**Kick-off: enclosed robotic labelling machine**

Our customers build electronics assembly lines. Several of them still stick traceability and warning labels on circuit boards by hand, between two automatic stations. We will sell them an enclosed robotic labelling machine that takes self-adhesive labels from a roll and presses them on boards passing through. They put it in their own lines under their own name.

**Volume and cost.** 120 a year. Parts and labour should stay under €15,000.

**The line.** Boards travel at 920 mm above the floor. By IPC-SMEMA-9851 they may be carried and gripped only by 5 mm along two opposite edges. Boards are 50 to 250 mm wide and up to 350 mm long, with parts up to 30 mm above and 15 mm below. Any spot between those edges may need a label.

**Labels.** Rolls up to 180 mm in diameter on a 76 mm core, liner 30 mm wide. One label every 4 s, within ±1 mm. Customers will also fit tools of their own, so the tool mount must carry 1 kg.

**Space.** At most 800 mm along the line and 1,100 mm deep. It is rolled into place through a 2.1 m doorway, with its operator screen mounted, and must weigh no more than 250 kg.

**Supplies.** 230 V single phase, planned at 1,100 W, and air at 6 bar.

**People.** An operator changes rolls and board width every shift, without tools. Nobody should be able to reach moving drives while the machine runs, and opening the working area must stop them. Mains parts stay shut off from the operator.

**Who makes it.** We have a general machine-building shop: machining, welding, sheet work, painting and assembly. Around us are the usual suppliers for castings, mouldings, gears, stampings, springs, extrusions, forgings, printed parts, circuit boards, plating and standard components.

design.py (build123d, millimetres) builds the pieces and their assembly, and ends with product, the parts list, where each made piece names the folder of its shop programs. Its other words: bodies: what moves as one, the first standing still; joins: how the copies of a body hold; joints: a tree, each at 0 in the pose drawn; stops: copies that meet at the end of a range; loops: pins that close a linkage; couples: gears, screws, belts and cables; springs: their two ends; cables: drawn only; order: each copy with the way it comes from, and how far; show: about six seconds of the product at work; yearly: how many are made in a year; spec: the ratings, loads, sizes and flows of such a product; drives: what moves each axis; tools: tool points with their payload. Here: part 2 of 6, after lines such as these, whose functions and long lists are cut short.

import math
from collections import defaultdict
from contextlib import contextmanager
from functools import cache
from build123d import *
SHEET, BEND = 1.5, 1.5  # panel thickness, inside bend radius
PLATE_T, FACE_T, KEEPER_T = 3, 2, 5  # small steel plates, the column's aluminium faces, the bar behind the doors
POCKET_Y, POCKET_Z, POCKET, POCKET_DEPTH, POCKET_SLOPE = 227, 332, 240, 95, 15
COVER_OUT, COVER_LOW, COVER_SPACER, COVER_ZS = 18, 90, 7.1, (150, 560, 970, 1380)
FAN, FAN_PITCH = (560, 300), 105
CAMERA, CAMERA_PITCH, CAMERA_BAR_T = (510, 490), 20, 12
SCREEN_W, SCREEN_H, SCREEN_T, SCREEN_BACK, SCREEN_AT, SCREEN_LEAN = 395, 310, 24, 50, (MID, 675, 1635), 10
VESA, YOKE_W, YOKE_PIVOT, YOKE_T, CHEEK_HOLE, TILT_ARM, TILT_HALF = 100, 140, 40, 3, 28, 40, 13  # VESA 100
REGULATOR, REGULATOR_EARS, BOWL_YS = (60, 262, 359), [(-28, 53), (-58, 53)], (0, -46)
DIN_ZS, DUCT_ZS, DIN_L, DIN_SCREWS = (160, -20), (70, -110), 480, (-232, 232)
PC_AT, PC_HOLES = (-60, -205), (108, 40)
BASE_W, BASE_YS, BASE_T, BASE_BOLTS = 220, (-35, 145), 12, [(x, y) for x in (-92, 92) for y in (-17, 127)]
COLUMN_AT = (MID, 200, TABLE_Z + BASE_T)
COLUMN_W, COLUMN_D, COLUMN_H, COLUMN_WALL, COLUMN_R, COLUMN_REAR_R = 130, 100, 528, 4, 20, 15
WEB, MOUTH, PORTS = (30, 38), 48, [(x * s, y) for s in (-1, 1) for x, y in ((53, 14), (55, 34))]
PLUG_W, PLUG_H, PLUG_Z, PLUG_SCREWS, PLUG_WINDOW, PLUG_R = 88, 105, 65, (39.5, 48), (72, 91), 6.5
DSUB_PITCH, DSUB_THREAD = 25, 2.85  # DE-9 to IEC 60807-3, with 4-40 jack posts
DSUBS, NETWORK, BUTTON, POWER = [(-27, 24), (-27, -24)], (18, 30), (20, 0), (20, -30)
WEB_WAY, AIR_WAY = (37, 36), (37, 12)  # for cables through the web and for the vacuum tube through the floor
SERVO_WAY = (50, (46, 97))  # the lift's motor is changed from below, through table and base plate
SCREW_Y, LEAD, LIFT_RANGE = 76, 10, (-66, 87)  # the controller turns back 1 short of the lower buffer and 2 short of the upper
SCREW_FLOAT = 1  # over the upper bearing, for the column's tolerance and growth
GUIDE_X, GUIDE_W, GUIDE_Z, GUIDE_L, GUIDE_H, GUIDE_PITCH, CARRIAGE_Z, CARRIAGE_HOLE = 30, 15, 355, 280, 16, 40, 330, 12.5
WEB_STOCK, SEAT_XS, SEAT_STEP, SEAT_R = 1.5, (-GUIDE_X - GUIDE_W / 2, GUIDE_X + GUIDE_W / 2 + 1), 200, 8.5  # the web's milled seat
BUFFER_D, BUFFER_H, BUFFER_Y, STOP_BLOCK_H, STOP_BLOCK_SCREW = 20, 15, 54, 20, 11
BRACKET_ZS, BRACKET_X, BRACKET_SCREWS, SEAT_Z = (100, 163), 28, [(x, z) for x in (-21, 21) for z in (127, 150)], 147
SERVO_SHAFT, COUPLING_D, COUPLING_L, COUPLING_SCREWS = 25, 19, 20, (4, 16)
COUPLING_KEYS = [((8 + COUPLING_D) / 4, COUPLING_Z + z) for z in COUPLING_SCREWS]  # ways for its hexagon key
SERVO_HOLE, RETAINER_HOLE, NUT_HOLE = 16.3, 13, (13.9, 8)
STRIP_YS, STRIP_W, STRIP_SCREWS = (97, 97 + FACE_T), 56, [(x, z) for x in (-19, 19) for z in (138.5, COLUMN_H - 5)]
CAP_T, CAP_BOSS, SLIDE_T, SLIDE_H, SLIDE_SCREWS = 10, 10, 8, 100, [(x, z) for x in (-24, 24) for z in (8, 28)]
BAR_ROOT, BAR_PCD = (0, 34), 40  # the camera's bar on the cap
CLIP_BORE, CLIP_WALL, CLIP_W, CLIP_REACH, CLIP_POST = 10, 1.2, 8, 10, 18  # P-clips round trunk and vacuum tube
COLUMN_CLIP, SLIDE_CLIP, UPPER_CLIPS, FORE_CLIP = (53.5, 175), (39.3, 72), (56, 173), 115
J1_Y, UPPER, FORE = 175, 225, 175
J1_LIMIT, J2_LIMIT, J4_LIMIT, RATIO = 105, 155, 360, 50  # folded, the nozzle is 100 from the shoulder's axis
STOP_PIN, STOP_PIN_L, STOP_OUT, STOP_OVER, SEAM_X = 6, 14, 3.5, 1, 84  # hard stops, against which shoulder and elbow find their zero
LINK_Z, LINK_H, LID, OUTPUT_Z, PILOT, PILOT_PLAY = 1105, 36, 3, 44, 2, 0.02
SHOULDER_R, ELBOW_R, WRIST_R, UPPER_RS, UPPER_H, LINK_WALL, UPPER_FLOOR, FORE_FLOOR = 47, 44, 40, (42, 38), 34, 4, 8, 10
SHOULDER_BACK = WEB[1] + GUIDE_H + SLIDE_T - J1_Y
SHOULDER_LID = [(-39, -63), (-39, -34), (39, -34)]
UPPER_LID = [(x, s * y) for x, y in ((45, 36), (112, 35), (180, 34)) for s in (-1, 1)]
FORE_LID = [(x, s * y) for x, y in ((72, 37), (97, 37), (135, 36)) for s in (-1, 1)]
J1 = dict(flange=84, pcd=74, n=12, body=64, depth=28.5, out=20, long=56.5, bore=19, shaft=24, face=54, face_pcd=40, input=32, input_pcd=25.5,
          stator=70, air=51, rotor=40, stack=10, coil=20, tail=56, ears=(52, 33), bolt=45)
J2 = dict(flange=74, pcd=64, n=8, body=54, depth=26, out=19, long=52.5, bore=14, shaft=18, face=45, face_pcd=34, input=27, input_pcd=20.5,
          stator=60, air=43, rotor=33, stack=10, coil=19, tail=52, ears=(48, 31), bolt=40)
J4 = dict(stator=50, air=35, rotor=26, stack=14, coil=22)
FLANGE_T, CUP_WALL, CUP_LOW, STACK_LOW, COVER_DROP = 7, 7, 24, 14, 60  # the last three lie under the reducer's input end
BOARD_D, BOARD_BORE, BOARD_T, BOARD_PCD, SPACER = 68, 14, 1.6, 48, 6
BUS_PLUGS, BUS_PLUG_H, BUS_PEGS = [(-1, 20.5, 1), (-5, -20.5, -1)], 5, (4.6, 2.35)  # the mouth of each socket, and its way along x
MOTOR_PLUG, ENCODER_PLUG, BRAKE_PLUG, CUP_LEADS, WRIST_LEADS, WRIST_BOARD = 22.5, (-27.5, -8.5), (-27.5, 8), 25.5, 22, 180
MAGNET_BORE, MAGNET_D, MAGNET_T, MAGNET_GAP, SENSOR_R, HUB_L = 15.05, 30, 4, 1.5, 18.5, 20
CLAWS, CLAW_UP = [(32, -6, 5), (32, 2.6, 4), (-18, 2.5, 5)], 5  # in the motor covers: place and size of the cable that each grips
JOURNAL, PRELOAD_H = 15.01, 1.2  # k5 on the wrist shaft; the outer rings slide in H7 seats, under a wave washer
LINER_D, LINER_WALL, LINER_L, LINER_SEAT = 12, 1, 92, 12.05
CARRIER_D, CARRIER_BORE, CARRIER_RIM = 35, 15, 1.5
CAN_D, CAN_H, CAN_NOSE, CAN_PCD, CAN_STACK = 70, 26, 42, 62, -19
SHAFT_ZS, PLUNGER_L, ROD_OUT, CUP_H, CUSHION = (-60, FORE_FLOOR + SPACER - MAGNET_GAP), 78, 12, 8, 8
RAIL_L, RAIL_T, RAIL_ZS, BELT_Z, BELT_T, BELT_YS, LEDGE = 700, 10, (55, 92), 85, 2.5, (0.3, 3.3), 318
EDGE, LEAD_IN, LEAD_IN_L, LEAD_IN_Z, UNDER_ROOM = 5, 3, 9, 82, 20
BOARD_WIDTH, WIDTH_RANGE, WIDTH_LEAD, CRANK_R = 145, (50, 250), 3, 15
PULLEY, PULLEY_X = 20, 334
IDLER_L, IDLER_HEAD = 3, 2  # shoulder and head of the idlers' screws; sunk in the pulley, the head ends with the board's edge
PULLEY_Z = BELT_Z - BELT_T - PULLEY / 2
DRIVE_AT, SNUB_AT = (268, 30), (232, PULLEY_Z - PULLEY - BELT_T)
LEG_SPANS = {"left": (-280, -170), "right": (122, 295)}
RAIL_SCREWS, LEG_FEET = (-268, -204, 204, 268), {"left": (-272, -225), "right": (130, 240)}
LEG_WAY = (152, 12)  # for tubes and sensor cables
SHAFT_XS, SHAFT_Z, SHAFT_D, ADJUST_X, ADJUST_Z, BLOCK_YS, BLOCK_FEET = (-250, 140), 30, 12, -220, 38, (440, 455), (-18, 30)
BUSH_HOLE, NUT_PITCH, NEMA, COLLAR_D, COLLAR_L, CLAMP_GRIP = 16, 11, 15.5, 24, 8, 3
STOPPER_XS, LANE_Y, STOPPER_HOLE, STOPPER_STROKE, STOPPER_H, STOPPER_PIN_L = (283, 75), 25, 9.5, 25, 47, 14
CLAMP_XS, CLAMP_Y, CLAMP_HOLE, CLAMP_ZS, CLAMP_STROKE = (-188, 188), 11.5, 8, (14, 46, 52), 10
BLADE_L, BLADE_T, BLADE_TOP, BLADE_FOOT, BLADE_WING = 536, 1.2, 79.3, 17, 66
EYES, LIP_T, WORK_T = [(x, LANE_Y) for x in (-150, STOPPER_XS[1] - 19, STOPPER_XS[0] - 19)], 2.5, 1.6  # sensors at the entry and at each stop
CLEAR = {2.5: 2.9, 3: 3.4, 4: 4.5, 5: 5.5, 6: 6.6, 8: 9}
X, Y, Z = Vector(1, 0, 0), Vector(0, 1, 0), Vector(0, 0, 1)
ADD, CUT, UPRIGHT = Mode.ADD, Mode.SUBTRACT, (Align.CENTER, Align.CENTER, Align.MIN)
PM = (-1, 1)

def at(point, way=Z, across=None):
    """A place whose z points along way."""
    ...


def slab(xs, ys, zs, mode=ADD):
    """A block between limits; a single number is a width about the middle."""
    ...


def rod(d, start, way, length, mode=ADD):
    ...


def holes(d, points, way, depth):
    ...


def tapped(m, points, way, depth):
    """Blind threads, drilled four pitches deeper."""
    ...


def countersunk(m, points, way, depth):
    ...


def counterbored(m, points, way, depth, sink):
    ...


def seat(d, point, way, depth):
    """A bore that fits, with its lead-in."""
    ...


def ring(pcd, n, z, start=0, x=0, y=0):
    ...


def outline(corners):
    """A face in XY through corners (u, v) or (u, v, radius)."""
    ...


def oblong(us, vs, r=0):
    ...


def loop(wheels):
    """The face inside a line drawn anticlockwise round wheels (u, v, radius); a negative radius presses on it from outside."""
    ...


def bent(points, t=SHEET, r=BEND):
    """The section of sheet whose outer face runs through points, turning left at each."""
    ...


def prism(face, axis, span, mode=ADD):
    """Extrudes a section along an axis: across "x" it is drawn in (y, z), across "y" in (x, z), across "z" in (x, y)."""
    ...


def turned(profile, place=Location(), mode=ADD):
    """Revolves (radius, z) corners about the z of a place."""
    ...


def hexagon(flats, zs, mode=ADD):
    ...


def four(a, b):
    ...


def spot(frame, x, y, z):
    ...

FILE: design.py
@cache
def make_contact_block(w, h, deep):
    with BuildPart() as block:
        prism(oblong(w, h, 3), "z", (-deep, 0))
        holes(22, [(0, 0, 0)], -Z, 12)
    return block.part


@cache
def make_stop_collar():
    with BuildPart() as collar:
        turned([(6.1, -12), (11, -12), (11, 0), (17, 0), (15, 12), (6.1, 12)])
    return collar.part


@cache
def make_stop_mushroom():
    with BuildPart() as head:
        turned([(0, -6), (6, -6), (6, 16), (13, 16), (20, 22), (20, 33, 5), (0, 36)])
    return head.part


@cache
def make_reset_button():
    with BuildPart() as button:
        turned([(0, -12), (11, -12), (11, 0), (15, 0), (14, 10), (11.5, 10), (11.5, 9), (0, 9)])
    return button.part


@cache
def make_monitor():
    with BuildPart() as case:
        prism(oblong(SCREEN_W, SCREEN_H, 3), "y", (0, SCREEN_T))
        prism(oblong(SCREEN_W - 50, 130, 8), "y", (SCREEN_T, SCREEN_BACK))
        slab(SCREEN_W - 56, (0, 2), SCREEN_H - 56, CUT)
        slab(SCREEN_W - 44, (2, 4.5), SCREEN_H - 44, CUT)
        holes(4, [(x, SCREEN_BACK, z) for x, z in four(VESA / 2, VESA / 2)], -Y, 9)
        slab((25 - SCREEN_W / 2, 31 - SCREEN_W / 2), (35, 45), 20, CUT)  # VGA socket
        holes(5.5, [(25 - SCREEN_W / 2, 40, 38)], X, 10)  # 24 V socket
    return case.part


@cache
def make_monitor_glass():
    with BuildPart() as glass:
        slab(SCREEN_W - 48, (2, 4), SCREEN_H - 48)
    return glass.part


@cache
def make_monitor_plug():
    end = 25 - SCREEN_W / 2
    with BuildPart() as plug:
        prism(oblong((32, 48), 34, 3), "x", (end - 22, end))
        slab((end, end + 6), (35, 45), 20)
    return plug.part


@cache
def make_supply_plug():
    with BuildPart() as plug:
        turned([(0, -10), (2.75, -10), (2.75, 0), (7, 0), (7, 18), (5, 24), (0, 24)], at((25 - SCREEN_W / 2, 40, 38), -X))
    return plug.part


@cache
def make_regulator():
    """Filter-regulator and lubricator with G1/4 ports along y; its origin is where the gauge's axis meets the knob's."""
    back = POCKET_DEPTH - SHEET + SHEET / 2 - REGULATOR[0]
    with BuildPart() as unit:
        prism(oblong(40, (-68, 20), 6), "z", (-20, 20))
        turned([(0, 20), (15, 20), (15, 42), (14, 72, 3), (0, 72)])
        holes(3, ring(31, 12, 46, 15), Z, 26)  # flutes of the knob
        turned([(0, 20), (10, 20), (8, 40, 4), (0, 40)], Pos(0, BOWL_YS[1], 0))
        holes(30, [(0, y, -20) for y in BOWL_YS], Z, 8)
        rod(14, (-20, 0, 0), -X, 6)
        rod(42, (-26, 0, 0), -X, 22)
        holes(33, [(-48, 0, 0)], X, 1)
        holes(36, [(-47, 0, 0)], X, 2)
        rod(15, (0, 20, 0), Y, 22)
        rod(14, (0, -68, 0), -Y, 14)
        slab((20, back), (-66, -20), (-12, 12))
        slab((back - 3, back), (-66, -20), (0, 61))
        holes(CLEAR[5], [(back, y, z) for y, z in REGULATOR_EARS], -X, 3)
    return unit.part


@cache
def make_regulator_dial():
    with BuildPart() as dial:
        rod(36, (-47, 0, 0), X, 2)
        slab((-47.5, -47), 1.5, (-3, 14))
    return dial.part


@cache
def make_regulator_bowl():
    with BuildPart() as bowl:
        turned([(13, 8), (15, 8), (15, 0), (16.5, 0), (15, -68, 12), (4, -72), (4, -86), (0, -86), (0, -66), (12.5, -62, 8)])
    return bowl.part


@cache
def make_fan():
    with BuildPart() as fan:
        prism(oblong(120, 120, 6), "z", (0, 25))
        turned([(22, 0), (57, 0), (57, 25), (22, 25)], mode=CUT)
        for k in range(7):
            with Locations(Rot(0, 0, k * 360 / 7) * Pos(39.5, 0, 12.5) * Rot(40, 0, 0)):
                Box(38, 24, 1.5)
        holes(4, [(x, y, 0) for x, y in four(FAN_PITCH / 2, FAN_PITCH / 2)], Z, 25)
    return fan.part


@cache
def make_fan_filter():
    with BuildPart() as grille:
        prism(oblong(124, 124, 6), "z", (0, 6))
        with GridLocations(0, 9, 1, 11):
            Box(92, 5, 12, mode=CUT)
        holes(CLEAR[4], [(x, y, 0) for x, y in four(FAN_PITCH / 2, FAN_PITCH / 2)], Z, 6)
    return grille.part


@cache
def make_camera():
    with BuildPart() as camera:
        prism(oblong(30, 30, 3), "z", (-42, 0))
        turned([(0, -42), (14, -42), (15, -76), (35, -76), (35, -92), (18, -92), (12, -80), (0, -80)])
        holes(3, [(s * CAMERA_PITCH / 2, 0, 0) for s in PM], -Z, 6)
    return camera.part


@cache
def make_cover_spacer():
    shank = COVER_SPACER / 2
    with BuildPart() as spacer:
        turned([(2.6, 0), (6, 0), (6, COVER_OUT - SHEET), (shank, COVER_OUT - SHEET), (shank, COVER_OUT), (2.6, COVER_OUT)])
    return spacer.part


@cache
def make_gland():
    with BuildPart() as gland:
        turned([(5, -10), (10, -10), (10, 0), (11, 0), (11, 20, 4), (5, 20)])
        hexagon(24, (0, 6))
        holes(10, [(0, 0, 0)], Z, 6)
    return gland.part


@cache
def make_grommet(hole, wall, lipped=True):
    """Its flange stands on z = 0 and the wall lies below."""
    r = hole / 2
    lip = [(r + 1, -wall), (r - 0.5, -wall - 2.5), (r - 2.5, -wall - 2.5)] if lipped else [(r - 2.5, -wall)]
    with BuildPart() as grommet:
        turned([(r - 2.5, 1.5, 0.5), (r + 2, 1.5, 0.5), (r + 2, 0), (r, 0), (r, -wall), *lip])
    return grommet.part


@cache
def make_cable_seal(d, thick, leads):
    """A split disc under z = 0, with a bore for each lead."""
    with BuildPart() as seal:
        rod(d, (0, 0, 0), -Z, thick)
        for x, y, lead in leads:
            holes(lead + 0.2, [(x, y, 0)], -Z, thick)
    return seal.part


@cache
def make_din_rail():
    """Top-hat rail 35 x 7.5, IEC 60715."""
    half = [(0, 13.5), (-6.5, 13.5), (-6.5, 17.5), (-7.5, 17.5), (-7.5, 12.5), (-1, 12.5)]
    with BuildPart() as rail:
        prism(outline(half + [(y, -z) for y, z in half[::-1]]), "x", DIN_L)
        holes(CLEAR[4], [(x, 0, 0) for x in DIN_SCREWS], -Y, 1)
    return rail.part


@cache
def make_cable_duct():
    with BuildPart() as duct:
        slab(DIN_L, (-40, 0), 25)
        slab(DIN_L, (-40, -1.5), 22, CUT)
        with Locations((0, -25, 0)):
            with GridLocations(20, 0, DIN_L // 20 - 1, 1):
                Box(8, 30, 25, mode=CUT)
        holes(CLEAR[4], [(x, 0, 0) for x in DIN_SCREWS], -Y, 1.5)
    return duct.part


@cache
def make_module(w, h, deep):
    """A device that snaps on the top-hat rail, with a row of terminals above and below."""
    half = [(-5, h / 2), (-0.75 * deep, h / 2), (-0.75 * deep, h / 2 - 16), (-deep, h / 2 - 16)]
    with BuildPart() as module:
        prism(outline(half + [(y, -z) for y, z in half[::-1]]), "x", w)
        slab(w, (-7.5, -6.5), 35, CUT)
        slab(w, (-6.5, -5), 33.4, CUT)
        n = int(w // 10)
        holes(4.5, [(10 * (k - (n - 1) / 2), -0.75 * deep, s * (h / 2 - 8)) for k in range(n) for s in PM], Y, 5)
    return module.part


@cache
def make_computer():
    with BuildPart() as pc:
        slab(2 * PC_HOLES[0] + 16, (-2, 0), 120)
        slab(2 * PC_HOLES[0] - 20, (-60, 0), 120)
        with Locations((0, -60, 0)):
            with GridLocations(12, 0, 15, 1):
                Box(7, 20, 120, mode=CUT)
        holes(CLEAR[4], [(x, 0, z) for x, z in four(*PC_HOLES)], -Y, 2)
    return pc.part


# ================================================================ column and lift
def column_plan():
    w = COLUMN_W / 2
    return outline([(-w, 0, COLUMN_R), (w, 0, COLUMN_R), (w, COLUMN_D, COLUMN_REAR_R), (-w, COLUMN_D, COLUMN_REAR_R)])


def column_section():
    """The extrusion: its outside with the open rear channel, and the closed room behind the connector panel."""
    w, t = COLUMN_W / 2, COLUMN_WALL
    half = [(w, 0, COLUMN_R), (w, COLUMN_D, COLUMN_REAR_R), (MOUTH, COLUMN_D, 1), (MOUTH, COLUMN_D - t, 1), (w - t, COLUMN_D - t, COLUMN_REAR_R - t),
            (w - t, WEB[1] + 3, 2), (MOUTH + 3, WEB[1] + 3, 1), (MOUTH, WEB[1] + WEB_STOCK, 1)]
    room = [(46, t, 3), (46, WEB[0], 3)]
    return [side + [(-x, y, r) for x, y, r in side[::-1]] for side in (half, room)]


def web_seat():
    """The milled flat of the web, in (x, z): the bracket fits its lower part, and the left rail and the cap lie against its left wall."""
    (left, right), slot, over = SEAT_XS, BRACKET_X + 0.02, 25
    return outline([(-slot, -over, SEAT_R), (slot, -over, SEAT_R), (slot, SEAT_STEP), (right, SEAT_STEP, SEAT_R), (right, COLUMN_H + over, SEAT_R),
                    (left, COLUMN_H + over, SEAT_R), (left, SEAT_STEP, SEAT_R), (-slot, SEAT_STEP)])


GUIDE_HOLES = [GUIDE_PITCH * k for k in range(-3, 4)]
BUFFER_Z = LINK_Z - COLUMN_AT[2] + SLIDE_H + LIFT_RANGE[1]
STOP_BLOCK_SCREWS = [(s * STOP_BLOCK_SCREW, BUFFER_Z + BUFFER_H + STOP_BLOCK_H / 2) for s in PM]
BAR_SCREWS = ring(BAR_PCD, 3, CAP_T, -90, *BAR_ROOT)
Z_BOARD = [(x, WEB[0], PLUG_Z + z) for x, z, _ in ring(BOARD_PCD, 3, 0, 90)]


@cache
def make_column():
    outside, room = column_section()
    with BuildPart() as column:
        prism(outline(outside), "z", (0, COLUMN_H))
        prism(outline(room), "z", (0, COLUMN_H), CUT)
        prism(web_seat(), "y", (WEB[1], WEB[1] + WEB_STOCK), CUT)
        prism(Pos(0, PLUG_Z) * oblong(*PLUG_WINDOW, PLUG_R), "y", (0, COLUMN_WALL), CUT)
        holes(3, [(x, 0, PLUG_Z + z) for x, z in four(*PLUG_SCREWS)], Y, COLUMN_WALL)
        holes(3, [(s * GUIDE_X, WEB[0], GUIDE_Z + z) for s in PM for z in GUIDE_HOLES] + Z_BOARD, Y, WEB[1] - WEB[0])
        holes(5, [(x, WEB[0], z) for x, z in BRACKET_SCREWS + STOP_BLOCK_SCREWS], Y, WEB[1] - WEB[0])
        holes(3, [(COLUMN_CLIP[0] - CLIP_REACH, WEB[1] + WEB_STOCK, COLUMN_CLIP[1])], -Y, WEB[1] - WEB[0] + 4)
        holes(16, [(WEB_WAY[0], WEB[1] + WEB_STOCK, WEB_WAY[1])], -Y, WEB[1] - WEB[0] + 4)
        tapped(6, [(x, y, 0) for x, y in PORTS], Z, 16)
        tapped(6, [(x, y, COLUMN_H) for x, y in PORTS], -Z, 16)
    return column.part


@cache
def make_base_plate():
    with BuildPart() as plate:
        prism(oblong(BASE_W, BASE_YS, 30), "z", (-BASE_T, 0))
        holes(CLEAR[8], [(x, y, 0) for x, y in BASE_BOLTS + [AIR_WAY]], -Z, BASE_T)
        countersunk(6, [(x, y, -BASE_T) for x, y in PORTS], Z, BASE_T)
        prism(oblong(*SERVO_WAY, 4), "z", (-BASE_T, 0), CUT)
    return plate.part


@cache
def make_column_cap():
    with BuildPart() as cap:
        prism(column_plan(), "z", (0, CAP_T))
        slab((SEAT_XS[0], STRIP_W / 2 - 2), (WEB[1], STRIP_YS[0]), (-CAP_BOSS, 0))  # located by the web's seat, like the rails
        seat(22, (0, SCREW_Y, -CAP_BOSS), Z, 7 + SCREW_FLOAT)  # bearing 608 floats here
        holes(16, [(0, SCREW_Y, -CAP_BOSS)], Z, 11)
        tapped(5, BAR_SCREWS, -Z, CAP_T)
        counterbored(6, [(x, y, CAP_T) for x, y in PORTS], -Z, CAP_T, 6.5)
        tapped(3, [(x, STRIP_YS[0], z - COLUMN_H) for x, z in STRIP_SCREWS if z > SEAT_Z], -Y, 7)
    return cap.part


@cache
def make_camera_bar():
    """Ties the camera to the column, so that it sees from the arm's own datum"""
    x, y = CAMERA[0] - COLUMN_AT[0], CAMERA[1] - COLUMN_AT[1]
    with BuildPart() as bar:
        prism(loop([(*BAR_ROOT, BAR_PCD / 2 + 9), (x, y, 18)]), "z", (CAP_T, CAP_T + CAMERA_BAR_T))
        holes(CLEAR[5], BAR_SCREWS, Z, CAMERA_BAR_T)
        holes(CLEAR[3], [(x + s * CAMERA_PITCH / 2, y, CAP_T) for s in PM], Z, CAMERA_BAR_T)
    return bar.part


@cache
def make_stop_block():
    """Stands on the web between the rails and carries the lift's buffer"""
    low, face = BUFFER_Z + BUFFER_H, BUFFER_Y + BUFFER_D / 2
    with BuildPart() as block:
        slab(2 * STOP_BLOCK_SCREW + 16, (WEB[1], face), (low, low + STOP_BLOCK_H))
        counterbored(5, [(x, face, z) for x, z in STOP_BLOCK_SCREWS], -Y, face - WEB[1], 8.5)
        holes(6, [(0, BUFFER_Y, low)], Z, STOP_BLOCK_H)
    return block.part


@cache
def make_buffer():
    with BuildPart() as buffer:
        turned([(0, 0), (BUFFER_D / 2, 0, 2), (BUFFER_D / 2, BUFFER_H), (3, BUFFER_H), (3, BUFFER_H + 15), (0, BUFFER_H + 15)])
    return buffer.part


@cache
def make_column_strip():
    with BuildPart() as strip:
        prism(oblong(STRIP_W, (0.5, COLUMN_H - 0.5), 1), "y", STRIP_YS)
        holes(CLEAR[3], [(x, STRIP_YS[0], z) for x, z in STRIP_SCREWS], Y, FACE_T)
        holes(4.5, [(x, STRIP_YS[0], z) for x, z in COUPLING_KEYS], Y, FACE_T)
    return strip.part


@cache
def make_connector_panel():
    with BuildPart() as panel:
        prism(oblong(PLUG_W, PLUG_H, 3), "y", (-FACE_T, 0))
        holes(CLEAR[3], [(x, 0, z) for x, z in four(*PLUG_SCREWS)], -Y, FACE_T)
        holes(16.2, [(x, 0, z) for x, z in (NETWORK, BUTTON, POWER)], -Y, FACE_T)
        for x, z in DSUBS:
            prism(Pos(x, z) * oblong(10, 20, 2), "y", (-FACE_T, 0), CUT)
            prism(Pos(x, z) * oblong(3.1, DSUB_PITCH + 3.1, 1.5), "y", (-FACE_T, 0), CUT)
    return panel.part


@cache
def make_drive_bracket():
    """Holds the lift's motor below and the screw's fixed bearings above; its origin is on the screw's axis"""
    low, high = BRACKET_ZS
    back, face = WEB[1] - SCREW_Y, STRIP_YS[0] - SCREW_Y
    with BuildPart() as bracket:
        slab(2 * BRACKET_X, (back, face), BRACKET_ZS)
        holes(22, [(0, 0, low)], Z, high - low)
        seat(26, (0, 0, high), -Z, high - SEAT_Z)
        seat(30, (0, 0, low), Z, 3)  # pilot of a 40 mm servo flange
        tapped(4, [(x, y, low) for x, y in four(SERVO_HOLE, SERVO_HOLE)], Z, 9)
        tapped(3, [(x, y, high) for x, y in four(RETAINER_HOLE, RETAINER_HOLE)], -Z, 6)
        counterbored(5, [(x, face, z) for x, z in BRACKET_SCREWS], -Y, face - back, 5.5)
        tapped(3, [(x, face, z) for x, z in STRIP_SCREWS if z < SEAT_Z], -Y, 7)
        holes(6.5, [(x, face, z) for x, z in COUPLING_KEYS], -Y, face)
    return bracket.part


@cache
def make_bearing_retainer():
    with BuildPart() as plate:
        prism(oblong(38, 38, 4), "z", (0, PLATE_T))
        holes(22, [(0, 0, 0)], Z, PLATE_T)
        countersunk(3, [(x, y, PLATE_T) for x, y in four(RETAINER_HOLE, RETAINER_HOLE)], -Z, PLATE_T)
    return plate.part


CARRIAGE_UP = CARRIAGE_Z + COLUMN_AT[2] - LINK_Z
CARRIAGE_SCREWS = [(s * GUIDE_X + x, CARRIAGE_UP + z) for s in PM for x, z in four(CARRIAGE_HOLE, CARRIAGE_HOLE)]


@cache
def make_slide_plate():
    with BuildPart() as plate:
        prism(oblong(2 * SHOULDER_R, (0, SLIDE_H), 3), "y", (-SLIDE_T, 0))
        holes(CLEAR[5], [(x, 0, z) for x, z in SLIDE_SCREWS], -Y, SLIDE_T)
        counterbored(3, [(x, 0, z) for x, z in CARRIAGE_SCREWS], -Y, SLIDE_T, 3.5)
        holes(3, [(SLIDE_CLIP[0] - CLIP_REACH, 0, SLIDE_CLIP[1])], -Y, SLIDE_T)
    return plate.part


@cache
def make_guide_rail():
    """Miniature rail 15, standing along z on y = 0."""
    half = [(7.5, 0), (7.5, 5), (6.3, 6), (6.3, 7.5), (7.5, 8.5), (7.5, 10)]
    with BuildPart() as rail:
        prism(outline(half + [(-x, y) for x, y in half[::-1]]), "z", GUIDE_L)
        holes(3.5, [(0, 10, z) for z in GUIDE_HOLES], -Y, 10)
        holes(6, [(0, 10, z) for z in GUIDE_HOLES], -Y, 4.5)
    return rail.part


@cache
def make_guide_carriage():
    half = [(16, GUIDE_H), (16, 4), (7.55, 4), (7.55, 5), (6.35, 6.05), (6.35, 7.45), (7.55, 8.45), (7.55, 10.05)]
    with BuildPart() as carriage:
        prism(outline(half + [(-x, y) for x, y in half[::-1]]), "z", 58.8)
        holes(3, [(x, GUIDE_H, z) for x, z in four(CARRIAGE_HOLE, CARRIAGE_HOLE)], -Y, 4)
    return carriage.part


SCREW_L = COLUMN_H - CAP_BOSS - BRACKET_ZS[1]


@cache
def make_ball_screw():
    """The shoulder for the fixed bearings lies on z = 0."""
    with BuildPart() as screw:
        turned([(0, -37), (4, -37), (4, -25), (5, -25), (5, 0), (6, 0), (6, SCREW_L), (4.004, SCREW_L), (4.004, SCREW_L + 8), (0, SCREW_L + 8)])
    return screw.part


@cache
def make_ball_nut():
    with BuildPart() as nut:
        turned([(6, -10), (20, -10), (20, 0), (11.99, 0), (11.99, 30), (6, 30)])
        slab(40, 30, (-10, 30), Mode.INTERSECT)
        holes(CLEAR[4], [(x, y, 0) for x, y in four(*NUT_HOLE)], -Z, 10)
    return nut.part


@cache
def make_lift_servo():
    """40 mm flange, with brake and encoder in its rear."""
    with BuildPart() as motor:
        prism(oblong(40, 40, 3), "z", (-104, 0))
        for x, y in four(16.5, 16.5):
            slab((x - 4.5, x + 4.5), (y - 4.5, y + 4.5), (-104, -5), CUT)
        rod(29.98, (0, 0, 0), Z, 2.5)
        holes(8.1, [(0, 0, 2.5)], -Z, 62.5)
        holes(22, [(0, 0, -10)], -Z, 45)
        holes(CLEAR[4], [(x, y, 0) for x, y in four(SERVO_HOLE, SERVO_HOLE)], -Z, 5)
    return motor.part


@cache
def make_lift_rotor():
    with BuildPart() as rotor:
        rod(8, (0, 0, -59.9), Z, 59.9 + SERVO_SHAFT)
        rod(21, (0, 0, -10.1), -Z, 44.8)
    return rotor.part


@cache
def make_panel_socket(front, high, bore):
    """A round panel part with an M16 bush below z = 0."""
    with BuildPart() as socket:
        turned([(0, -13), (8, -13), (8, 0), (front / 2, 0), (front / 2, high, 1), (bore / 2, high), (bore / 2, high - 1), (0, high - 1)])
    return socket.part


@cache
def make_dsub():
    with BuildPart() as socket:
        prism(oblong(12.5, 30.8, 1), "y", (0, 4))
        prism(oblong(8.4, 17, 2), "y", (-6, 11))
        prism(oblong(7, 15.6, 1.5), "y", (-6, -2), CUT)
        holes(DSUB_THREAD, [(0, 0, s * DSUB_PITCH / 2) for s in PM], Y, 4)
    return socket.part


@cache
def make_jack_post():
    with BuildPart() as post:
        hexagon(4.75, (0, 4.8))
        rod(DSUB_THREAD, (0, 0, 0), -Z, 6.3)
        holes(2.3, [(0, 0, 4.8)], -Z, 4)
    return post.part


# ================================================================ rotary joints
def seat_z(j):
    return OUTPUT_Z - j["out"]


def input_z(j):
    return OUTPUT_Z + 1 - j["long"]


def cup_seat(j):
    return j["stator"] + 2 * (CUP_WALL + PILOT_PLAY)


def cup_screws(j, z):
    return ring(j["stator"] + CUP_WALL, 4, z, 45)


def joint_seat(j, tail):
    """What a link needs to carry a joint; tail turns the cover's bulge from +x."""
    holes(j["flange"] + 2, [(0, 0, LINK_H)], -Z, LINK_H - seat_z(j))
    seat(j["body"], (0, 0, seat_z(j)), -Z, seat_z(j))
    seat(cup_seat(j), (0, 0, 0), Z, PILOT)
    tapped(3, ring(j["pcd"], j["n"], seat_z(j)), -Z, 6)
    tapped(3, cup_screws(j, PILOT), Z, 9)
    tapped(3, [spot(Rot(0, 0, tail), j["ears"][0], s * j["ears"][1], 0) for s in PM], Z, 5)
    holes(16, [spot(Rot(0, 0, tail), j["tail"], 0, 0)], Z, LINK_H)


def reducer_housing(j):
    r, low, top = j["body"] / 2, -j["depth"], j["out"] - PILOT - 1
    turned([(j["shaft"] / 2 + 0.1, low), (r - 0.8, low), (r, low + 0.8), (r, 0), (j["flange"] / 2, 0), (j["flange"] / 2, FLANGE_T), (r, FLANGE_T), (r, top - 0.8),
            (r - 0.8, top), (j["face"] / 2 + 0.1, top), (j["face"] / 2 + 0.1, 2), (j["shaft"] / 2 + 0.1, 2)])
    holes(3.5, ring(j["pcd"], j["n"], 0), Z, FLANGE_T)


@cache
def make_reducer_housing(size):
    with BuildPart() as housing:
        reducer_housing({17: J1, 14: J2}[size])
    return housing.part


@cache
def make_reducer_output(size):
    j = {17: J1, 14: J2}[size]
    with BuildPart() as output:
        turned([(j["shaft"] / 2 + 0.45, 2.1), (j["face"] / 2, 2.1), (j["face"] / 2, j["out"] - 0.5), (j["face"] / 2 - 0.5, j["out"]), (j["shaft"] / 2 + 0.45, j["out"])])
        holes(3, ring(j["face_pcd"], j["n"], j["out"]), -Z, 4.5)
    return output.part


@cache
def make_reducer_input(size):
    j = {17: J1, 14: J2}[size]
    low, top = j["out"] + 1 - j["long"], j["out"] + 1
    with BuildPart() as shaft:
        turned([(j["bore"] / 2, low), (j["input"] / 2, low), (j["input"] / 2, -j["depth"] - 0.1), (j["shaft"] / 2, -j["depth"] - 0.1), (j["shaft"] / 2, top), (j["bore"] / 2, top)])
        holes(3, ring(j["input_pcd"], 6, low), Z, 4.5)
    return shaft.part


MOTORS = {70: J1, 60: J2, 50: J4}


@cache
def make_stator(size):
    """The stack stands on z = 0."""
    j = MOTORS[size]
    with BuildPart() as stack:
        turned([(j["air"] / 2, 0), (size / 2, 0), (size / 2, j["stack"]), (j["air"] / 2, j["stack"])])
        with PolarLocations((j["air"] + size) / 4 - 0.4, 18):
            Cylinder(1.6, j["stack"], align=UPRIGHT, mode=CUT)
    return stack.part


@cache
def make_winding(size):
    j = MOTORS[size]
    over, inner, outer = (j["coil"] - j["stack"]) / 2, j["air"] / 2 + 1.3, size / 2 - 2
    with BuildPart() as winding:
        for z, s in ((0, -1), (j["stack"], 1)):
            turned([(inner, z), (outer, z), (outer, z + s * over, 1.5), (inner, z + s * over, 1.5)])
        with PolarLocations((j["air"] + size) / 4 - 0.4, 18):
            Cylinder(1.5, j["stack"], align=UPRIGHT)
    return winding.part


@cache
def make_rotor(size):
    j = MOTORS[size]
    r = j["air"] / 2 - 0.6
    with BuildPart() as rotor:
        turned([(j["rotor"] / 2, -2), (r, -2), (r, j["stack"] + 2), (j["rotor"] / 2, j["stack"] + 2)])
        with Locations((0, 0, j["stack"] / 2)):
            with PolarLocations(r, 20):
                Box(3, 0.5, j["stack"] + 4, mode=CUT)
    return rotor.part


def hub_bore(j):
    return j["input_pcd"] + 6.5


def rotor_hub(j):
    """Its origin is the reducer's input end."""
    r, pilot, heads = j["rotor"] / 2 - 0.02, j["input"] / 2 + 0.01, hub_bore(j) / 2
    turned([(j["bore"] / 2, 0), (pilot, 0), (pilot, PILOT - 0.4), (pilot + 0.4, PILOT), (r + 2, PILOT), (r + 2, -2), (r, -2), (r, 0.5 - HUB_L), (r - 0.5, -HUB_L),
            (heads, -HUB_L), (heads, -4), (j["bore"] / 2, -4)])
    holes(CLEAR[3], ring(j["input_pcd"], 6, 0), -Z, 4)


MAGNET_LOW = MAGNET_GAP - CUP_LOW - SPACER


def magnet_carrier(j):
    """Piloted in the hub's bore, it centres the encoder's ring by its rim and spins clear of the cable liner; its origin is the reducer's input end."""
    pilot, recess, bore, shoulder = hub_bore(j) / 2 - 0.02, MAGNET_D / 2 + 0.025, CARRIER_BORE / 2, MAGNET_LOW + MAGNET_T
    rim = shoulder - CARRIER_RIM
    turned([(bore, shoulder), (recess, shoulder), (recess, rim + 0.3), (recess + 0.3, rim), (CARRIER_D / 2, rim), (CARRIER_D / 2, -HUB_L), (pilot, -HUB_L),
            (pilot, 3.5 - HUB_L), (pilot - 0.5, 4 - HUB_L), (bore, 4 - HUB_L)])


def stator_cup(j):
    """Its origin is the reducer's input end."""
    r, top, floor = j["stator"] / 2 + 0.025, PILOT - input_z(j), 4 - CUP_LOW
    outer = j["stator"] / 2 + CUP_WALL
    turned([(21, -CUP_LOW), (outer, -CUP_LOW), (outer, top - 0.5), (outer - 0.5, top), (r + 0.5, top), (r, top - 0.5), (r, -STACK_LOW), (r - 1.2, -STACK_LOW), (r - 1.2, floor), (21, floor)])
    holes(CLEAR[3], cup_screws(j, top), -Z, top + CUP_LOW)
    holes(3, ring(BOARD_PCD, 3, -CUP_LOW, 60), Z, 4)
    holes(4.5, [(CUP_LEADS, 0, -CUP_LOW)], Z, 4)  # motor leads


def motor_cover(j):
    """Hangs under its link, with a bulge towards +x for the cables."""
    r, low = j["stator"] / 2 + CUP_WALL + 0.4, input_z(j) - COVER_DROP
    prism(loop([(0, 0, r + 2.5), (j["tail"], 0, 16)]), "z", (low, 0))
    fillet(edges().group_by(Axis.Z)[0], 6)
    for s in PM:
        prism(loop([(j["ears"][0] - 8, s * (j["ears"][1] - 12), 7), (j["ears"][0], s * j["ears"][1], 5)]), "z", (-4, 0))
    room = Solid.extrude(Pos(0, 0, low + 2.5) * loop([(0, 0, r), (j["tail"], 0, 13.5)]), (0, 0, -low))
    add(room.fillet(3.5, room.edges().group_by(Axis.Z)[0]), mode=CUT)
    floor = low + 2.5
    for x, y, d in CLAWS:  # the cables snap in, and the twist ends here instead of at their plugs
        slab((x - 3, x + 3), (y - d / 2 - 1.6, y + d / 2 + 1.6), (floor, floor + CLAW_UP + d / 2))
        holes(d, [(x - 3, y, floor + CLAW_UP)], X, 6)
        slab((x - 3, x + 3), (y - 0.35 * d, y + 0.35 * d), (floor + CLAW_UP, floor + CLAW_UP + d), CUT)
    holes(CLEAR[3], [(j["ears"][0], s * j["ears"][1], 0) for s in PM], -Z, 4)


@cache
def make_shoulder_hub():
    with BuildPart() as hub:
        rotor_hub(J1)
    return hub.part


@cache
def make_elbow_hub():
    with BuildPart() as hub:
        rotor_hub(J2)
    return hub.part


@cache
def make_shoulder_carrier():
    with BuildPart() as carrier:
        magnet_carrier(J1)
    return carrier.part


@cache
def make_elbow_carrier():
    with BuildPart() as carrier:
        magnet_carrier(J2)
    return carrier.part


@cache
def make_shoulder_cup():
    with BuildPart() as cup:
        stator_cup(J1)
    return cup.part


@cache
def make_elbow_cup():
    with BuildPart() as cup:
        stator_cup(J2)
    return cup.part


@cache
def make_shoulder_cover():
    with BuildPart() as cover:
        motor_cover(J1)
    return cover.part


@cache
def make_elbow_cover():
    with BuildPart() as cover:
        motor_cover(J2)
    return cover.part


@cache
def make_cable_liner():
    with BuildPart() as liner:
        rod(LINER_D, (0, 0, 0), -Z, LINER_L)
        holes(LINER_D - 2 * LINER_WALL, [(0, 0, 0)], -Z, LINER_L)
    return liner.part


@cache
def make_driver_board():
    with BuildPart() as board:
        turned([(BOARD_BORE / 2, 0), (BOARD_D / 2, 0), (BOARD_D / 2, BOARD_T), (BOARD_BORE / 2, BOARD_T)])
        holes(3.2, ring(BOARD_PCD, 3, 0, 60), Z, BOARD_T)
        holes(3, [(x - out * BUS_PEGS[0], y + s * BUS_PEGS[1], 0) for x, y, out in BUS_PLUGS for s in PM], Z, BOARD_T)  # pegs of the Micro-Fit sockets
    return board.part


# ================================================================ links
def shoulder_plan(back):
    return outline([(-SHOULDER_R, back, 3), (SHOULDER_R, back, 3), (SHOULDER_R, SHOULDER_R, SHOULDER_R), (-SHOULDER_R, SHOULDER_R, SHOULDER_R)])


@cache
def make_shoulder():
    """Reaches into the column by two necks, one each side of the strip"""
    nut, slot = SCREW_Y - J1_Y, sum(STRIP_YS) / 2 - J1_Y
    with BuildPart() as link:
        prism(shoulder_plan(SHOULDER_BACK), "z", (0, LINK_H))
        prism(oblong(STRIP_W + 8, (slot - 4.5, slot + 4.5), 4.4), "z", (0, LINK_H), CUT)
        joint_seat(J1, -90)
        prism(outline([(34, -106, 4.5), (44.5, -106, 4.5), (44.5, -45.5, 8), (-12, -45.5, 8), (-12, -68, 8), (34, -68, 6)]), "z", (14, LINK_H), CUT)  # cable way
        seat(24, (0, nut, 0), Z, LINK_H)
        tapped(4, [(x, nut + y, 0) for x, y in four(*NUT_HOLE)], Z, 9)
        tapped(5, [(x, SHOULDER_BACK, z) for x, z in SLIDE_SCREWS], Y, 13)
        tapped(3, [(x, y, LINK_H) for x, y in SHOULDER_LID], -Z, 6)
    return link.part


def stop_radius(j):
    return j["body"] / 2 + STOP_OUT


def stop_track(j, middle, limit):
    """The hole of a lid round its reducer, with the arc in which the upper arm's stop pin runs."""
    holes(j["body"] + 1, [(0, 0, 0)], Z, LID)
    half, r = limit + STOP_OVER, stop_radius(j)
    with Locations(Rot(0, 0, middle - half)):
        Cylinder(r + STOP_OUT, LID, 2 * half, align=None, mode=CUT)
    holes(2 * STOP_OUT, [ring(2 * r, 1, 0, middle + s * half)[0] for s in PM], Z, LID)


@cache
def make_shoulder_lid():
    with BuildPart() as lid:
        prism(shoulder_plan(COLUMN_D + 3 - J1_Y), "z", (0, LID))
        stop_track(J1, 90, J1_LIMIT)
        countersunk(3, [(x, y, LID) for x, y in SHOULDER_LID], -Z, LID)
    return lid.part


def link_pocket(plan, bosses, zs, start=-100):
    """Hollows a link from above, round the bosses of its lid's screws."""
    with BuildSketch() as room:
        add(plan)
        with Locations((start, 0)):
            Rectangle(200, 200, align=(Align.MAX, Align.CENTER), mode=CUT)
        with Locations(*bosses):
            Circle(4.5, mode=CUT)
        fillet([v for v in room.vertices() if any(math.dist((v.X, v.Y), b) < 5 for b in bosses) or abs(v.X - start) < 0.01], 6.5)
    prism(room.sketch.face(), "z", zs, CUT)


STOP_PINS, STOP_PIN_SEAT = [(stop_radius(J1), 0, 0), (UPPER - stop_radius(J2), 0, 0)], STOP_PIN - 0.02


@cache
def make_upper_arm():
    a, b = UPPER_RS
    with BuildPart() as link:
        prism(loop([(0, 0, a), (UPPER, 0, b)]), "z", (0, UPPER_H))
        link_pocket(loop([(0, 0, a - LINK_WALL), (UPPER, 0, b - LINK_WALL)]), UPPER_LID, (UPPER_FLOOR, UPPER_H))
        prism(oblong((UPPER_CLIPS[0] + 7, UPPER_CLIPS[1] - 7), 50, 10), "z", (LINK_WALL, UPPER_FLOOR), CUT)
        holes(3, [(x, CLIP_REACH, 0) for x in UPPER_CLIPS], Z, UPPER_FLOOR)
        holes(STOP_PIN_SEAT, STOP_PINS, Z, UPPER_FLOOR)
        for x, j in ((0, J1), (UPPER, J2)):
            seat(j["face"] + PILOT_PLAY, (x, 0, 0), Z, PILOT)
            holes(j["shaft"] + 2, [(x, 0, 0)], Z, PILOT + 1.5)
            holes(LINER_SEAT, [(x, 0, 0)], Z, UPPER_FLOOR)
            holes(CLEAR[3], ring(j["face_pcd"], j["n"], 0, x=x), Z, UPPER_FLOOR)
        tapped(3, [(x, y, UPPER_H) for x, y in UPPER_LID], -Z, 6)
    return link.part


@cache
def make_upper_lid():
    with BuildPart() as lid:
        prism(loop([(0, 0, UPPER_RS[0]), (UPPER, 0, UPPER_RS[1])]), "z", (0, LID))
        countersunk(3, [(x, y, LID) for x, y in UPPER_LID], -Z, LID)
    return lid.part


@cache
def make_forearm():
    with BuildPart() as link:
        prism(loop([(0, 0, ELBOW_R), (FORE, 0, WRIST_R)]), "z", (0, LINK_H))
        link_pocket(loop([(0, 0, ELBOW_R - LINK_WALL), (FORE, 0, WRIST_R - LINK_WALL)]), FORE_LID, (FORE_FLOOR, LINK_H), 41)
        prism(oblong((66, FORE_CLIP - 7), 50, 10), "z", (LINK_WALL, FORE_FLOOR), CUT)
        holes(3, [(FORE_CLIP, CLIP_REACH, 0)], Z, FORE_FLOOR)
        joint_seat(J2, 0)
        seat(CAN_D + 2 * PILOT_PLAY, (FORE, 0, 0), Z, PILOT)
        seat(24, (FORE, 0, PILOT), Z, 5 + PRELOAD_H)  # bearing 6802
        holes(21, [(FORE, 0, 0)], Z, FORE_FLOOR)
        holes(CLEAR[3], ring(CAN_PCD, 4, 0, 0, FORE), Z, FORE_FLOOR)
        holes(3, ring(BOARD_PCD, 3, 0, WRIST_BOARD + 60, FORE), Z, FORE_FLOOR)
        holes(4.5, ring(2 * WRIST_LEADS, 1, 0, WRIST_BOARD, FORE), Z, FORE_FLOOR)  # motor leads
        tapped(3, [(x, y, LINK_H) for x, y in FORE_LID], -Z, 6)
    return link.part


def forearm_lid(xs):
    prism(loop([(0, 0, ELBOW_R), (FORE, 0, WRIST_R)]), "z", (0, LID))
    slab(xs, 2 * FORE, (0, LID), Mode.INTERSECT)
    countersunk(3, [(x, y, LID) for x, y in FORE_LID if xs[0] < x < xs[1]], -Z, LID)


@cache
def make_elbow_lid():
    """Stays under the upper arm"""
    with BuildPart() as lid:
        forearm_lid((-FORE, SEAM_X - 0.2))
        stop_track(J2, 180, J2_LIMIT)
    return lid.part


@cache
def make_forearm_lid():
    """Comes off by itself, for the wrist's board and vacuum elbow."""
    with BuildPart() as lid:
        forearm_lid((SEAM_X + 0.2, 2 * FORE))
    return lid.part


LOWER_BEARING = 3 - CAN_NOSE

@cache
def make_wrist_can():
    r = J4["stator"] / 2 + 0.025
    with BuildPart() as can:
        turned([(10.5, -CAN_NOSE), (15, -CAN_NOSE), (22, -CAN_H), (CAN_D / 2 - 1, -CAN_H), (CAN_D / 2, 1 - CAN_H), (CAN_D / 2, PILOT - 0.5), (CAN_D / 2 - 0.5, PILOT), (r + 0.5, PILOT),
                (r, PILOT - 0.5), (r, CAN_STACK), (r - 1.2, CAN_STACK), (r - 1.2, CAN_STACK - 4.5), (12.5, CAN_STACK - 4.5), (12, CAN_STACK - 5), (12, LOWER_BEARING), (10.5, LOWER_BEARING)])
        tapped(3, ring(CAN_PCD, 4, PILOT), -Z, 9)
    return can.part


@cache
def make_wrist_shaft(stock=0):
    """Hollow for the vacuum, M5 at both ends; stock is left on the bearing seats for grinding"""
    low, top = SHAFT_ZS
    r, rotor, journal = J4["rotor"] / 2 - 0.02, CAN_STACK - 2, JOURNAL / 2 + stock
    with BuildPart() as shaft:
        turned([(0, low), (7, low), (journal, low + 0.5), (journal, LOWER_BEARING + 5), (8.75, LOWER_BEARING + 5), (8.75, rotor - 2), (r + 1.5, rotor - 2), (r + 1.5, rotor), (r, rotor),
                (r, -3.5), (r - 0.5, -3), (8.75, -3), (8.75, PILOT), (journal, PILOT), (journal, top - 0.5), (7, top), (0, top)])
        holes(4.2, [(0, 0, top)], -Z, top - low)
        holes(5, [(0, 0, top)], -Z, 7)
        holes(5, [(0, 0, low)], Z, 7)
    return shaft.part


@cache
def make_swivel_stem():
    with BuildPart() as stem:
        turned([(1, -5), (2.5, -5), (2.5, 0), (5, 0), (5, 5), (3, 5), (3, 14), (1, 14)])
    return stem.part


@cache
def make_swivel_elbow():
    with BuildPart() as elbow:
        rod(11, (0, 0, 5.1), Z, 14)
        rod(9, (0, 0, 14), -X, 17)
        holes(6.1, [(0, 0, 5)], Z, 10)
        holes(4.1, [(-17, 0, 14)], X, 17)
    return elbow.part


@cache
def make_plunger_body():
    with BuildPart() as body:
        turned([(1, 5), (2.5, 5), (2.5, 0), (6, 0), (6, 2 - PLUNGER_L), (4.5, -PLUNGER_L), (3.05, -PLUNGER_L), (3.05, -30), (1, -30)])
    return body.part


@cache
def make_plunger_rod():
    end = -PLUNGER_L - ROD_OUT
    with BuildPart() as stem:
        turned([(1, -30 - CUSHION), (3, -30 - CUSHION), (3, end + 3), (3.5, end + 3), (3.5, end), (2.5, end), (2.5, end + 4.5), (1, end + 4.5)])
    return stem.part


@cache
def make_suction_cup():
    with BuildPart() as cup:
        turned([(0.8, 4), (2.5, 4), (2.5, 0), (3.2, 0), (3.2, -3), (2, -5), (3.5, -CUP_H), (2.8, -CUP_H), (0.8, -6)])
    return cup.part


# ================================================================ conveyor
def rail_section():
    low, top = RAIL_ZS
    ledge, mid = BELT_Z - BELT_T, (low + top) / 2
    return [(-RAIL_T, low), (0, low), (0, ledge - 4), (BELT_YS[1], ledge - 4), (BELT_YS[1], ledge), (0, ledge), (0, top - LIP_T), (EDGE, top - LIP_T), (EDGE, top), (-RAIL_T, top),
            (-RAIL_T, mid + 2), (2 - RAIL_T, mid + 2), (2 - RAIL_T, mid - 2), (-RAIL_T, mid - 2)]


# Slants at the rail's right end, in (x, y): the side's, and the lip's
SIDE_SLANT, LIP_SLANT = ((RAIL_L / 2 - LEAD_IN_L, 0), (RAIL_L / 2, -LEAD_IN)), ((LEDGE - LEAD_IN_L, EDGE), (LEDGE, 0.6))


@cache
def make_conveyor_rail():
    with BuildPart() as rail:
        prism(outline(rail_section()), "x", RAIL_L)
        for s in PM:  # ledge and lip are cut back for the pulleys
            slab((s * LEDGE, s * RAIL_L / 2), (0, 10), RAIL_ZS, CUT)
            for ((x0, y0), (x1, y1)), low in ((SIDE_SLANT, LEAD_IN_Z), (LIP_SLANT, RAIL_ZS[1] - LIP_T)):
                prism(outline([(s * x0, y0), (s * x1, y1), (s * x1, y0)]), "z", (low, RAIL_ZS[1]), CUT)
        holes(5, [(s * PULLEY_X, 0, PULLEY_Z) for s in PM], -Y, RAIL_T)
        counterbored(3, [(x, -RAIL_T / 2, RAIL_ZS[1]) for x in RAIL_SCREWS], -Z, RAIL_ZS[1] - RAIL_ZS[0], 4)
    return rail.part


def conveyor_leg(hand, fixed):
    """A leg under the front rail, its inner face on y = 0; the rear legs are mirrored and ride on the shafts."""
    shaft = SHAFT_XS[hand == "right"]
    prism(oblong(LEG_SPANS[hand], (0 if fixed else 9, RAIL_ZS[0]), 1), "y", (-RAIL_T, 0))
    seat(SHAFT_D if fixed else 21, (shaft, 0, SHAFT_Z), -Y, RAIL_T)
    tapped(3, [(x, -RAIL_T / 2, RAIL_ZS[0]) for x in RAIL_SCREWS if (x > 0) == (hand == "right")], -Z, 8.5)
    holes(3, [(CLAMP_XS[hand == "right"] + s * CLAMP_HOLE, 0, CLAMP_ZS[0] + 4) for s in PM], -Y, RAIL_T)
    if fixed:
        tapped(5, [(x, -RAIL_T / 2, 0) for x in LEG_FEET[hand]], Z, 11)
    else:
        holes(4, [(shaft, 0, SHAFT_Z + s * BUSH_HOLE) for s in PM], -Y, RAIL_T)
    if hand == "right":
        holes(22.2, [(DRIVE_AT[0], 0, DRIVE_AT[1])], -Y, RAIL_T)  # NEMA 17
        counterbored(3, [(DRIVE_AT[0] + x, 0, DRIVE_AT[1] + z) for x, z in four(NEMA, NEMA)], -Y, RAIL_T, 3.5)
        holes(5, [(SNUB_AT[0], 0, SNUB_AT[1])], -Y, RAIL_T)
        if fixed:
            holes(16, [(LEG_WAY[0], 0, LEG_WAY[1])], -Y, RAIL_T)
    else:
        seat(10 if fixed else 14.2, (ADJUST_X, 0, ADJUST_Z), -Y, RAIL_T)
        if not fixed:
            holes(3, [(ADJUST_X, 0, ADJUST_Z + s * NUT_PITCH) for s in PM], -Y, RAIL_T)
    if not fixed:
        mirror(about=Plane.XZ, mode=Mode.REPLACE)


@cache
def make_front_left_leg():
    with BuildPart() as leg:
        conveyor_leg("left", True)
    return leg.part


@cache
def make_front_right_leg():
    with BuildPart() as leg:
        conveyor_leg("right", True)
    return leg.part


@cache
def make_rear_left_leg():
    with BuildPart() as leg:
        conveyor_leg("left", False)
    return leg.part


@cache
def make_rear_right_leg():
    with BuildPart() as leg:
        conveyor_leg("right", False)
    return leg.part


@cache
def make_shaft_block():
    """Its origin lies under the guide shaft."""
    thick = BLOCK_YS[1] - BLOCK_YS[0]
    with BuildPart() as block:
        prism(oblong((-28, 78), (0, ADJUST_Z + 10), 1), "y", thick)
        seat(SHAFT_D, (0, -thick / 2, SHAFT_Z), Y, thick)
        seat(10, (ADJUST_X - SHAFT_XS[0], -thick / 2, ADJUST_Z), Y, thick)
        holes(4, [(0, 0, SHAFT_Z)], Z, ADJUST_Z + 10 - SHAFT_Z)
        tapped(5, [(x, 0, 0) for x in BLOCK_FEET], Z, 11)
    return block.part


@cache
def make_idler_pulley():
    with BuildPart() as pulley:
        turned([(3.03, 0.2), (PULLEY / 2, 0.2), (PULLEY / 2, BELT_YS[1] + 0.3), (PULLEY / 2 + 2, BELT_YS[1] + 0.3), (PULLEY / 2 + 2, EDGE - 0.2), (5.5, EDGE - 0.2), (5.5, IDLER_L - 0.2), (3.03, IDLER_L - 0.2)])
    return pulley.part


@cache
def make_drive_pulley():
    with BuildPart() as pulley:
        turned([(2.505, 0.3), (PULLEY / 2, 0.3), (PULLEY / 2, BELT_YS[1] + 0.3), (PULLEY / 2 + 2, BELT_YS[1] + 0.3), (PULLEY / 2 + 2, 7.5), (7.5, 7.5), (7.5, 14), (2.505, 14)])
        holes(3, [(7.5, 0, 11)], -X, 7.5)
    return pulley.part


@cache
def make_handwheel():
    with BuildPart() as wheel:
        turned([(4.005, 0), (10, 0), (10, 12), (21, 12), (22, 13), (22, 23), (21, 24), (4.005, 24)])
        holes(4, [(10, 0, 6)], -X, 10)
        holes(5, [(0, -CRANK_R, 24)], -Z, 12)
    return wheel.part


@cache
def make_crank_grip():
    with BuildPart() as grip:
        turned([(3.05, 0.2), (5, 0.2), (7, 14), (7, 33.8), (6, 34.8), (3.05, 34.8)])
    return grip.part


@cache
def make_stopper_pin():
    with BuildPart() as pin:
        turned([(1.7, 0), (6.5, 0), (6.5, STOPPER_PIN_L - 0.5), (6, STOPPER_PIN_L), (3.25, STOPPER_PIN_L), (3.25, 7), (1.7, 7)])
    return pin.part


@cache
def make_clamp_plate():
    """A blade that rises between belt and components, straight under the rail's lip, so that the board is pinched and not bent"""
    low, body = CLAMP_ZS[2], CLAMP_XS[1] + 16
    with BuildPart() as blade:
        prism(bent([(EDGE - BLADE_T, BLADE_TOP), (EDGE - BLADE_T, low), (BLADE_FOOT, low)], BLADE_T, BLADE_T), "x", 2 * body)
        prism(oblong(BLADE_L, (BLADE_WING, BLADE_TOP), 2), "y", (EDGE - BLADE_T, EDGE))  # the wings pass over the snub idler
        holes(CLEAR[3], [(x + s * CLAMP_HOLE, CLAMP_Y, low) for x in CLAMP_XS for s in PM], Z, BLADE_T)
    return blade.part


@cache
def make_conveyor_belt():
    r = PULLEY / 2
    path = lambda t: loop([(-PULLEY_X, PULLEY_Z, r + t), (*SNUB_AT, t - BELT_T - r), (*DRIVE_AT, r + t), (PULLEY_X, PULLEY_Z, r + t)])
    with BuildPart() as belt:
        prism(path(BELT_T), "y", BELT_YS[1] - BELT_YS[0])
        prism(path(0), "y", 10, CUT)
    return belt.part


@cache
def make_stepper():
    """NEMA 17, its face on z = 0."""
    with BuildPart() as motor:
        slab(42, 42, (-48, 0))
        chamfer(motor.edges().filter_by(Axis.Z), 4)
        rod(22, (0, 0, 0), Z, 2)
        holes(5.1, [(0, 0, 2)], -Z, 46)
        holes(26, [(0, 0, -10)], -Z, 28)
        holes(3, [(x, y, 0) for x, y in four(NEMA, NEMA)], -Z, 4.5)
    return motor.part


@cache
def make_stepper_shaft():
    with BuildPart() as shaft:
        rod(5, (0, 0, 24), -Z, 67.9)
        rod(25.4, (0, 0, -10.1), -Z, 27.8)
        slab((2, 3), 5, (9, 24), CUT)
    return shaft.part


@cache
def make_guide_shaft():
    with BuildPart() as shaft:
        turned([(0, -RAIL_T), (5.5, -RAIL_T), (5.995, 0.5 - RAIL_T), (5.995, BLOCK_YS[1] - 0.5), (5.5, BLOCK_YS[1]), (0, BLOCK_YS[1])])
    return shaft.part


def flanged(bore, body, length, thick, pitch, hole):
    """A bush with an oval flange on z = 0 and its body below."""
    prism(loop([(0, -pitch, hole), (0, 0, body / 2 + 2), (0, pitch, hole), (0, 0, body / 2 + 2)]), "z", (0, thick))
    rod(body, (0, 0, 0), -Z, length - thick)
    holes(bore, [(0, 0, thick)], -Z, length)
    holes(hole, [(0, s * pitch, 0) for s in PM], Z, thick)


@cache
def make_ball_bush():
    with BuildPart() as bush:
        flanged(SHAFT_D + 0.03, 20.99, 30, 6, BUSH_HOLE, CLEAR[4])
    return bush.part


@cache
def make_width_nut():
    with BuildPart() as nut:
        flanged(10, 14, 20, 5, NUT_PITCH, CLEAR[3])
    return nut.part


@cache
def make_width_screw():
    with BuildPart() as screw:
        turned([(0, -35), (4, -35), (4, -RAIL_T - 1.05), (3.98, -RAIL_T - 1.05), (3.98, 0.05), (5, 0.05), (5, BLOCK_YS[0] - 1.1), (3.98, BLOCK_YS[0] - 1.1), (3.98, BLOCK_YS[1]), (0, BLOCK_YS[1])])
        slab((3.5, 5), 10, (-35, -13), CUT)
    return screw.part


def slit_clamp(bore, outside, z, width, m):
    """Slits a hub on its +x side; the screw across the slit bears at y = CLAMP_GRIP and takes its thread in the other jaw."""
    x = (bore + outside) / 4
    slab((0, outside), 1, (z - width / 2, z + width / 2), CUT)
    holes(m, [(x, 0, z)], -Y, outside)
    counterbored(m, [(x, outside, z)], -Y, outside, outside - CLAMP_GRIP)


@cache
def make_clamp_collar():
    with BuildPart() as collar:
        turned([(SHAFT_D / 2, 0), (COLLAR_D / 2, 0), (COLLAR_D / 2, COLLAR_L), (SHAFT_D / 2, COLLAR_L)])
        slit_clamp(SHAFT_D, COLLAR_D, COLLAR_L / 2, COLLAR_L, 3)
    return collar.part


@cache
def make_coupling():
    with BuildPart() as coupling:
        turned([(4, 0), (COUPLING_D / 2, 0), (COUPLING_D / 2, COUPLING_L), (4, COUPLING_L)])
        for z in COUPLING_SCREWS:
            slit_clamp(8, COUPLING_D, z, 8, 2.5)
    return coupling.part


@cache
def make_plain_bush():
    with BuildPart() as bush:
        turned([(4.01, -10), (5, -10), (5, 0), (7.5, 0), (7.5, 1), (4.01, 1)])
    return bush.part


STOPPER_ROD = BELT_Z - UNDER_ROOM - STOPPER_PIN_L


@cache
def make_stopper_cylinder():
    with BuildPart() as body:
        prism(oblong(27, 18, 2), "z", (0, STOPPER_H))
        holes(12, [(0, 0, 5)], Z, 6 + STOPPER_STROKE)
        holes(6.05, [(0, 0, STOPPER_H)], -Z, 12)
        counterbored(3, [(STOPPER_HOLE * s, 0, STOPPER_H) for s in PM], -Z, STOPPER_H, 3)
    return body.part
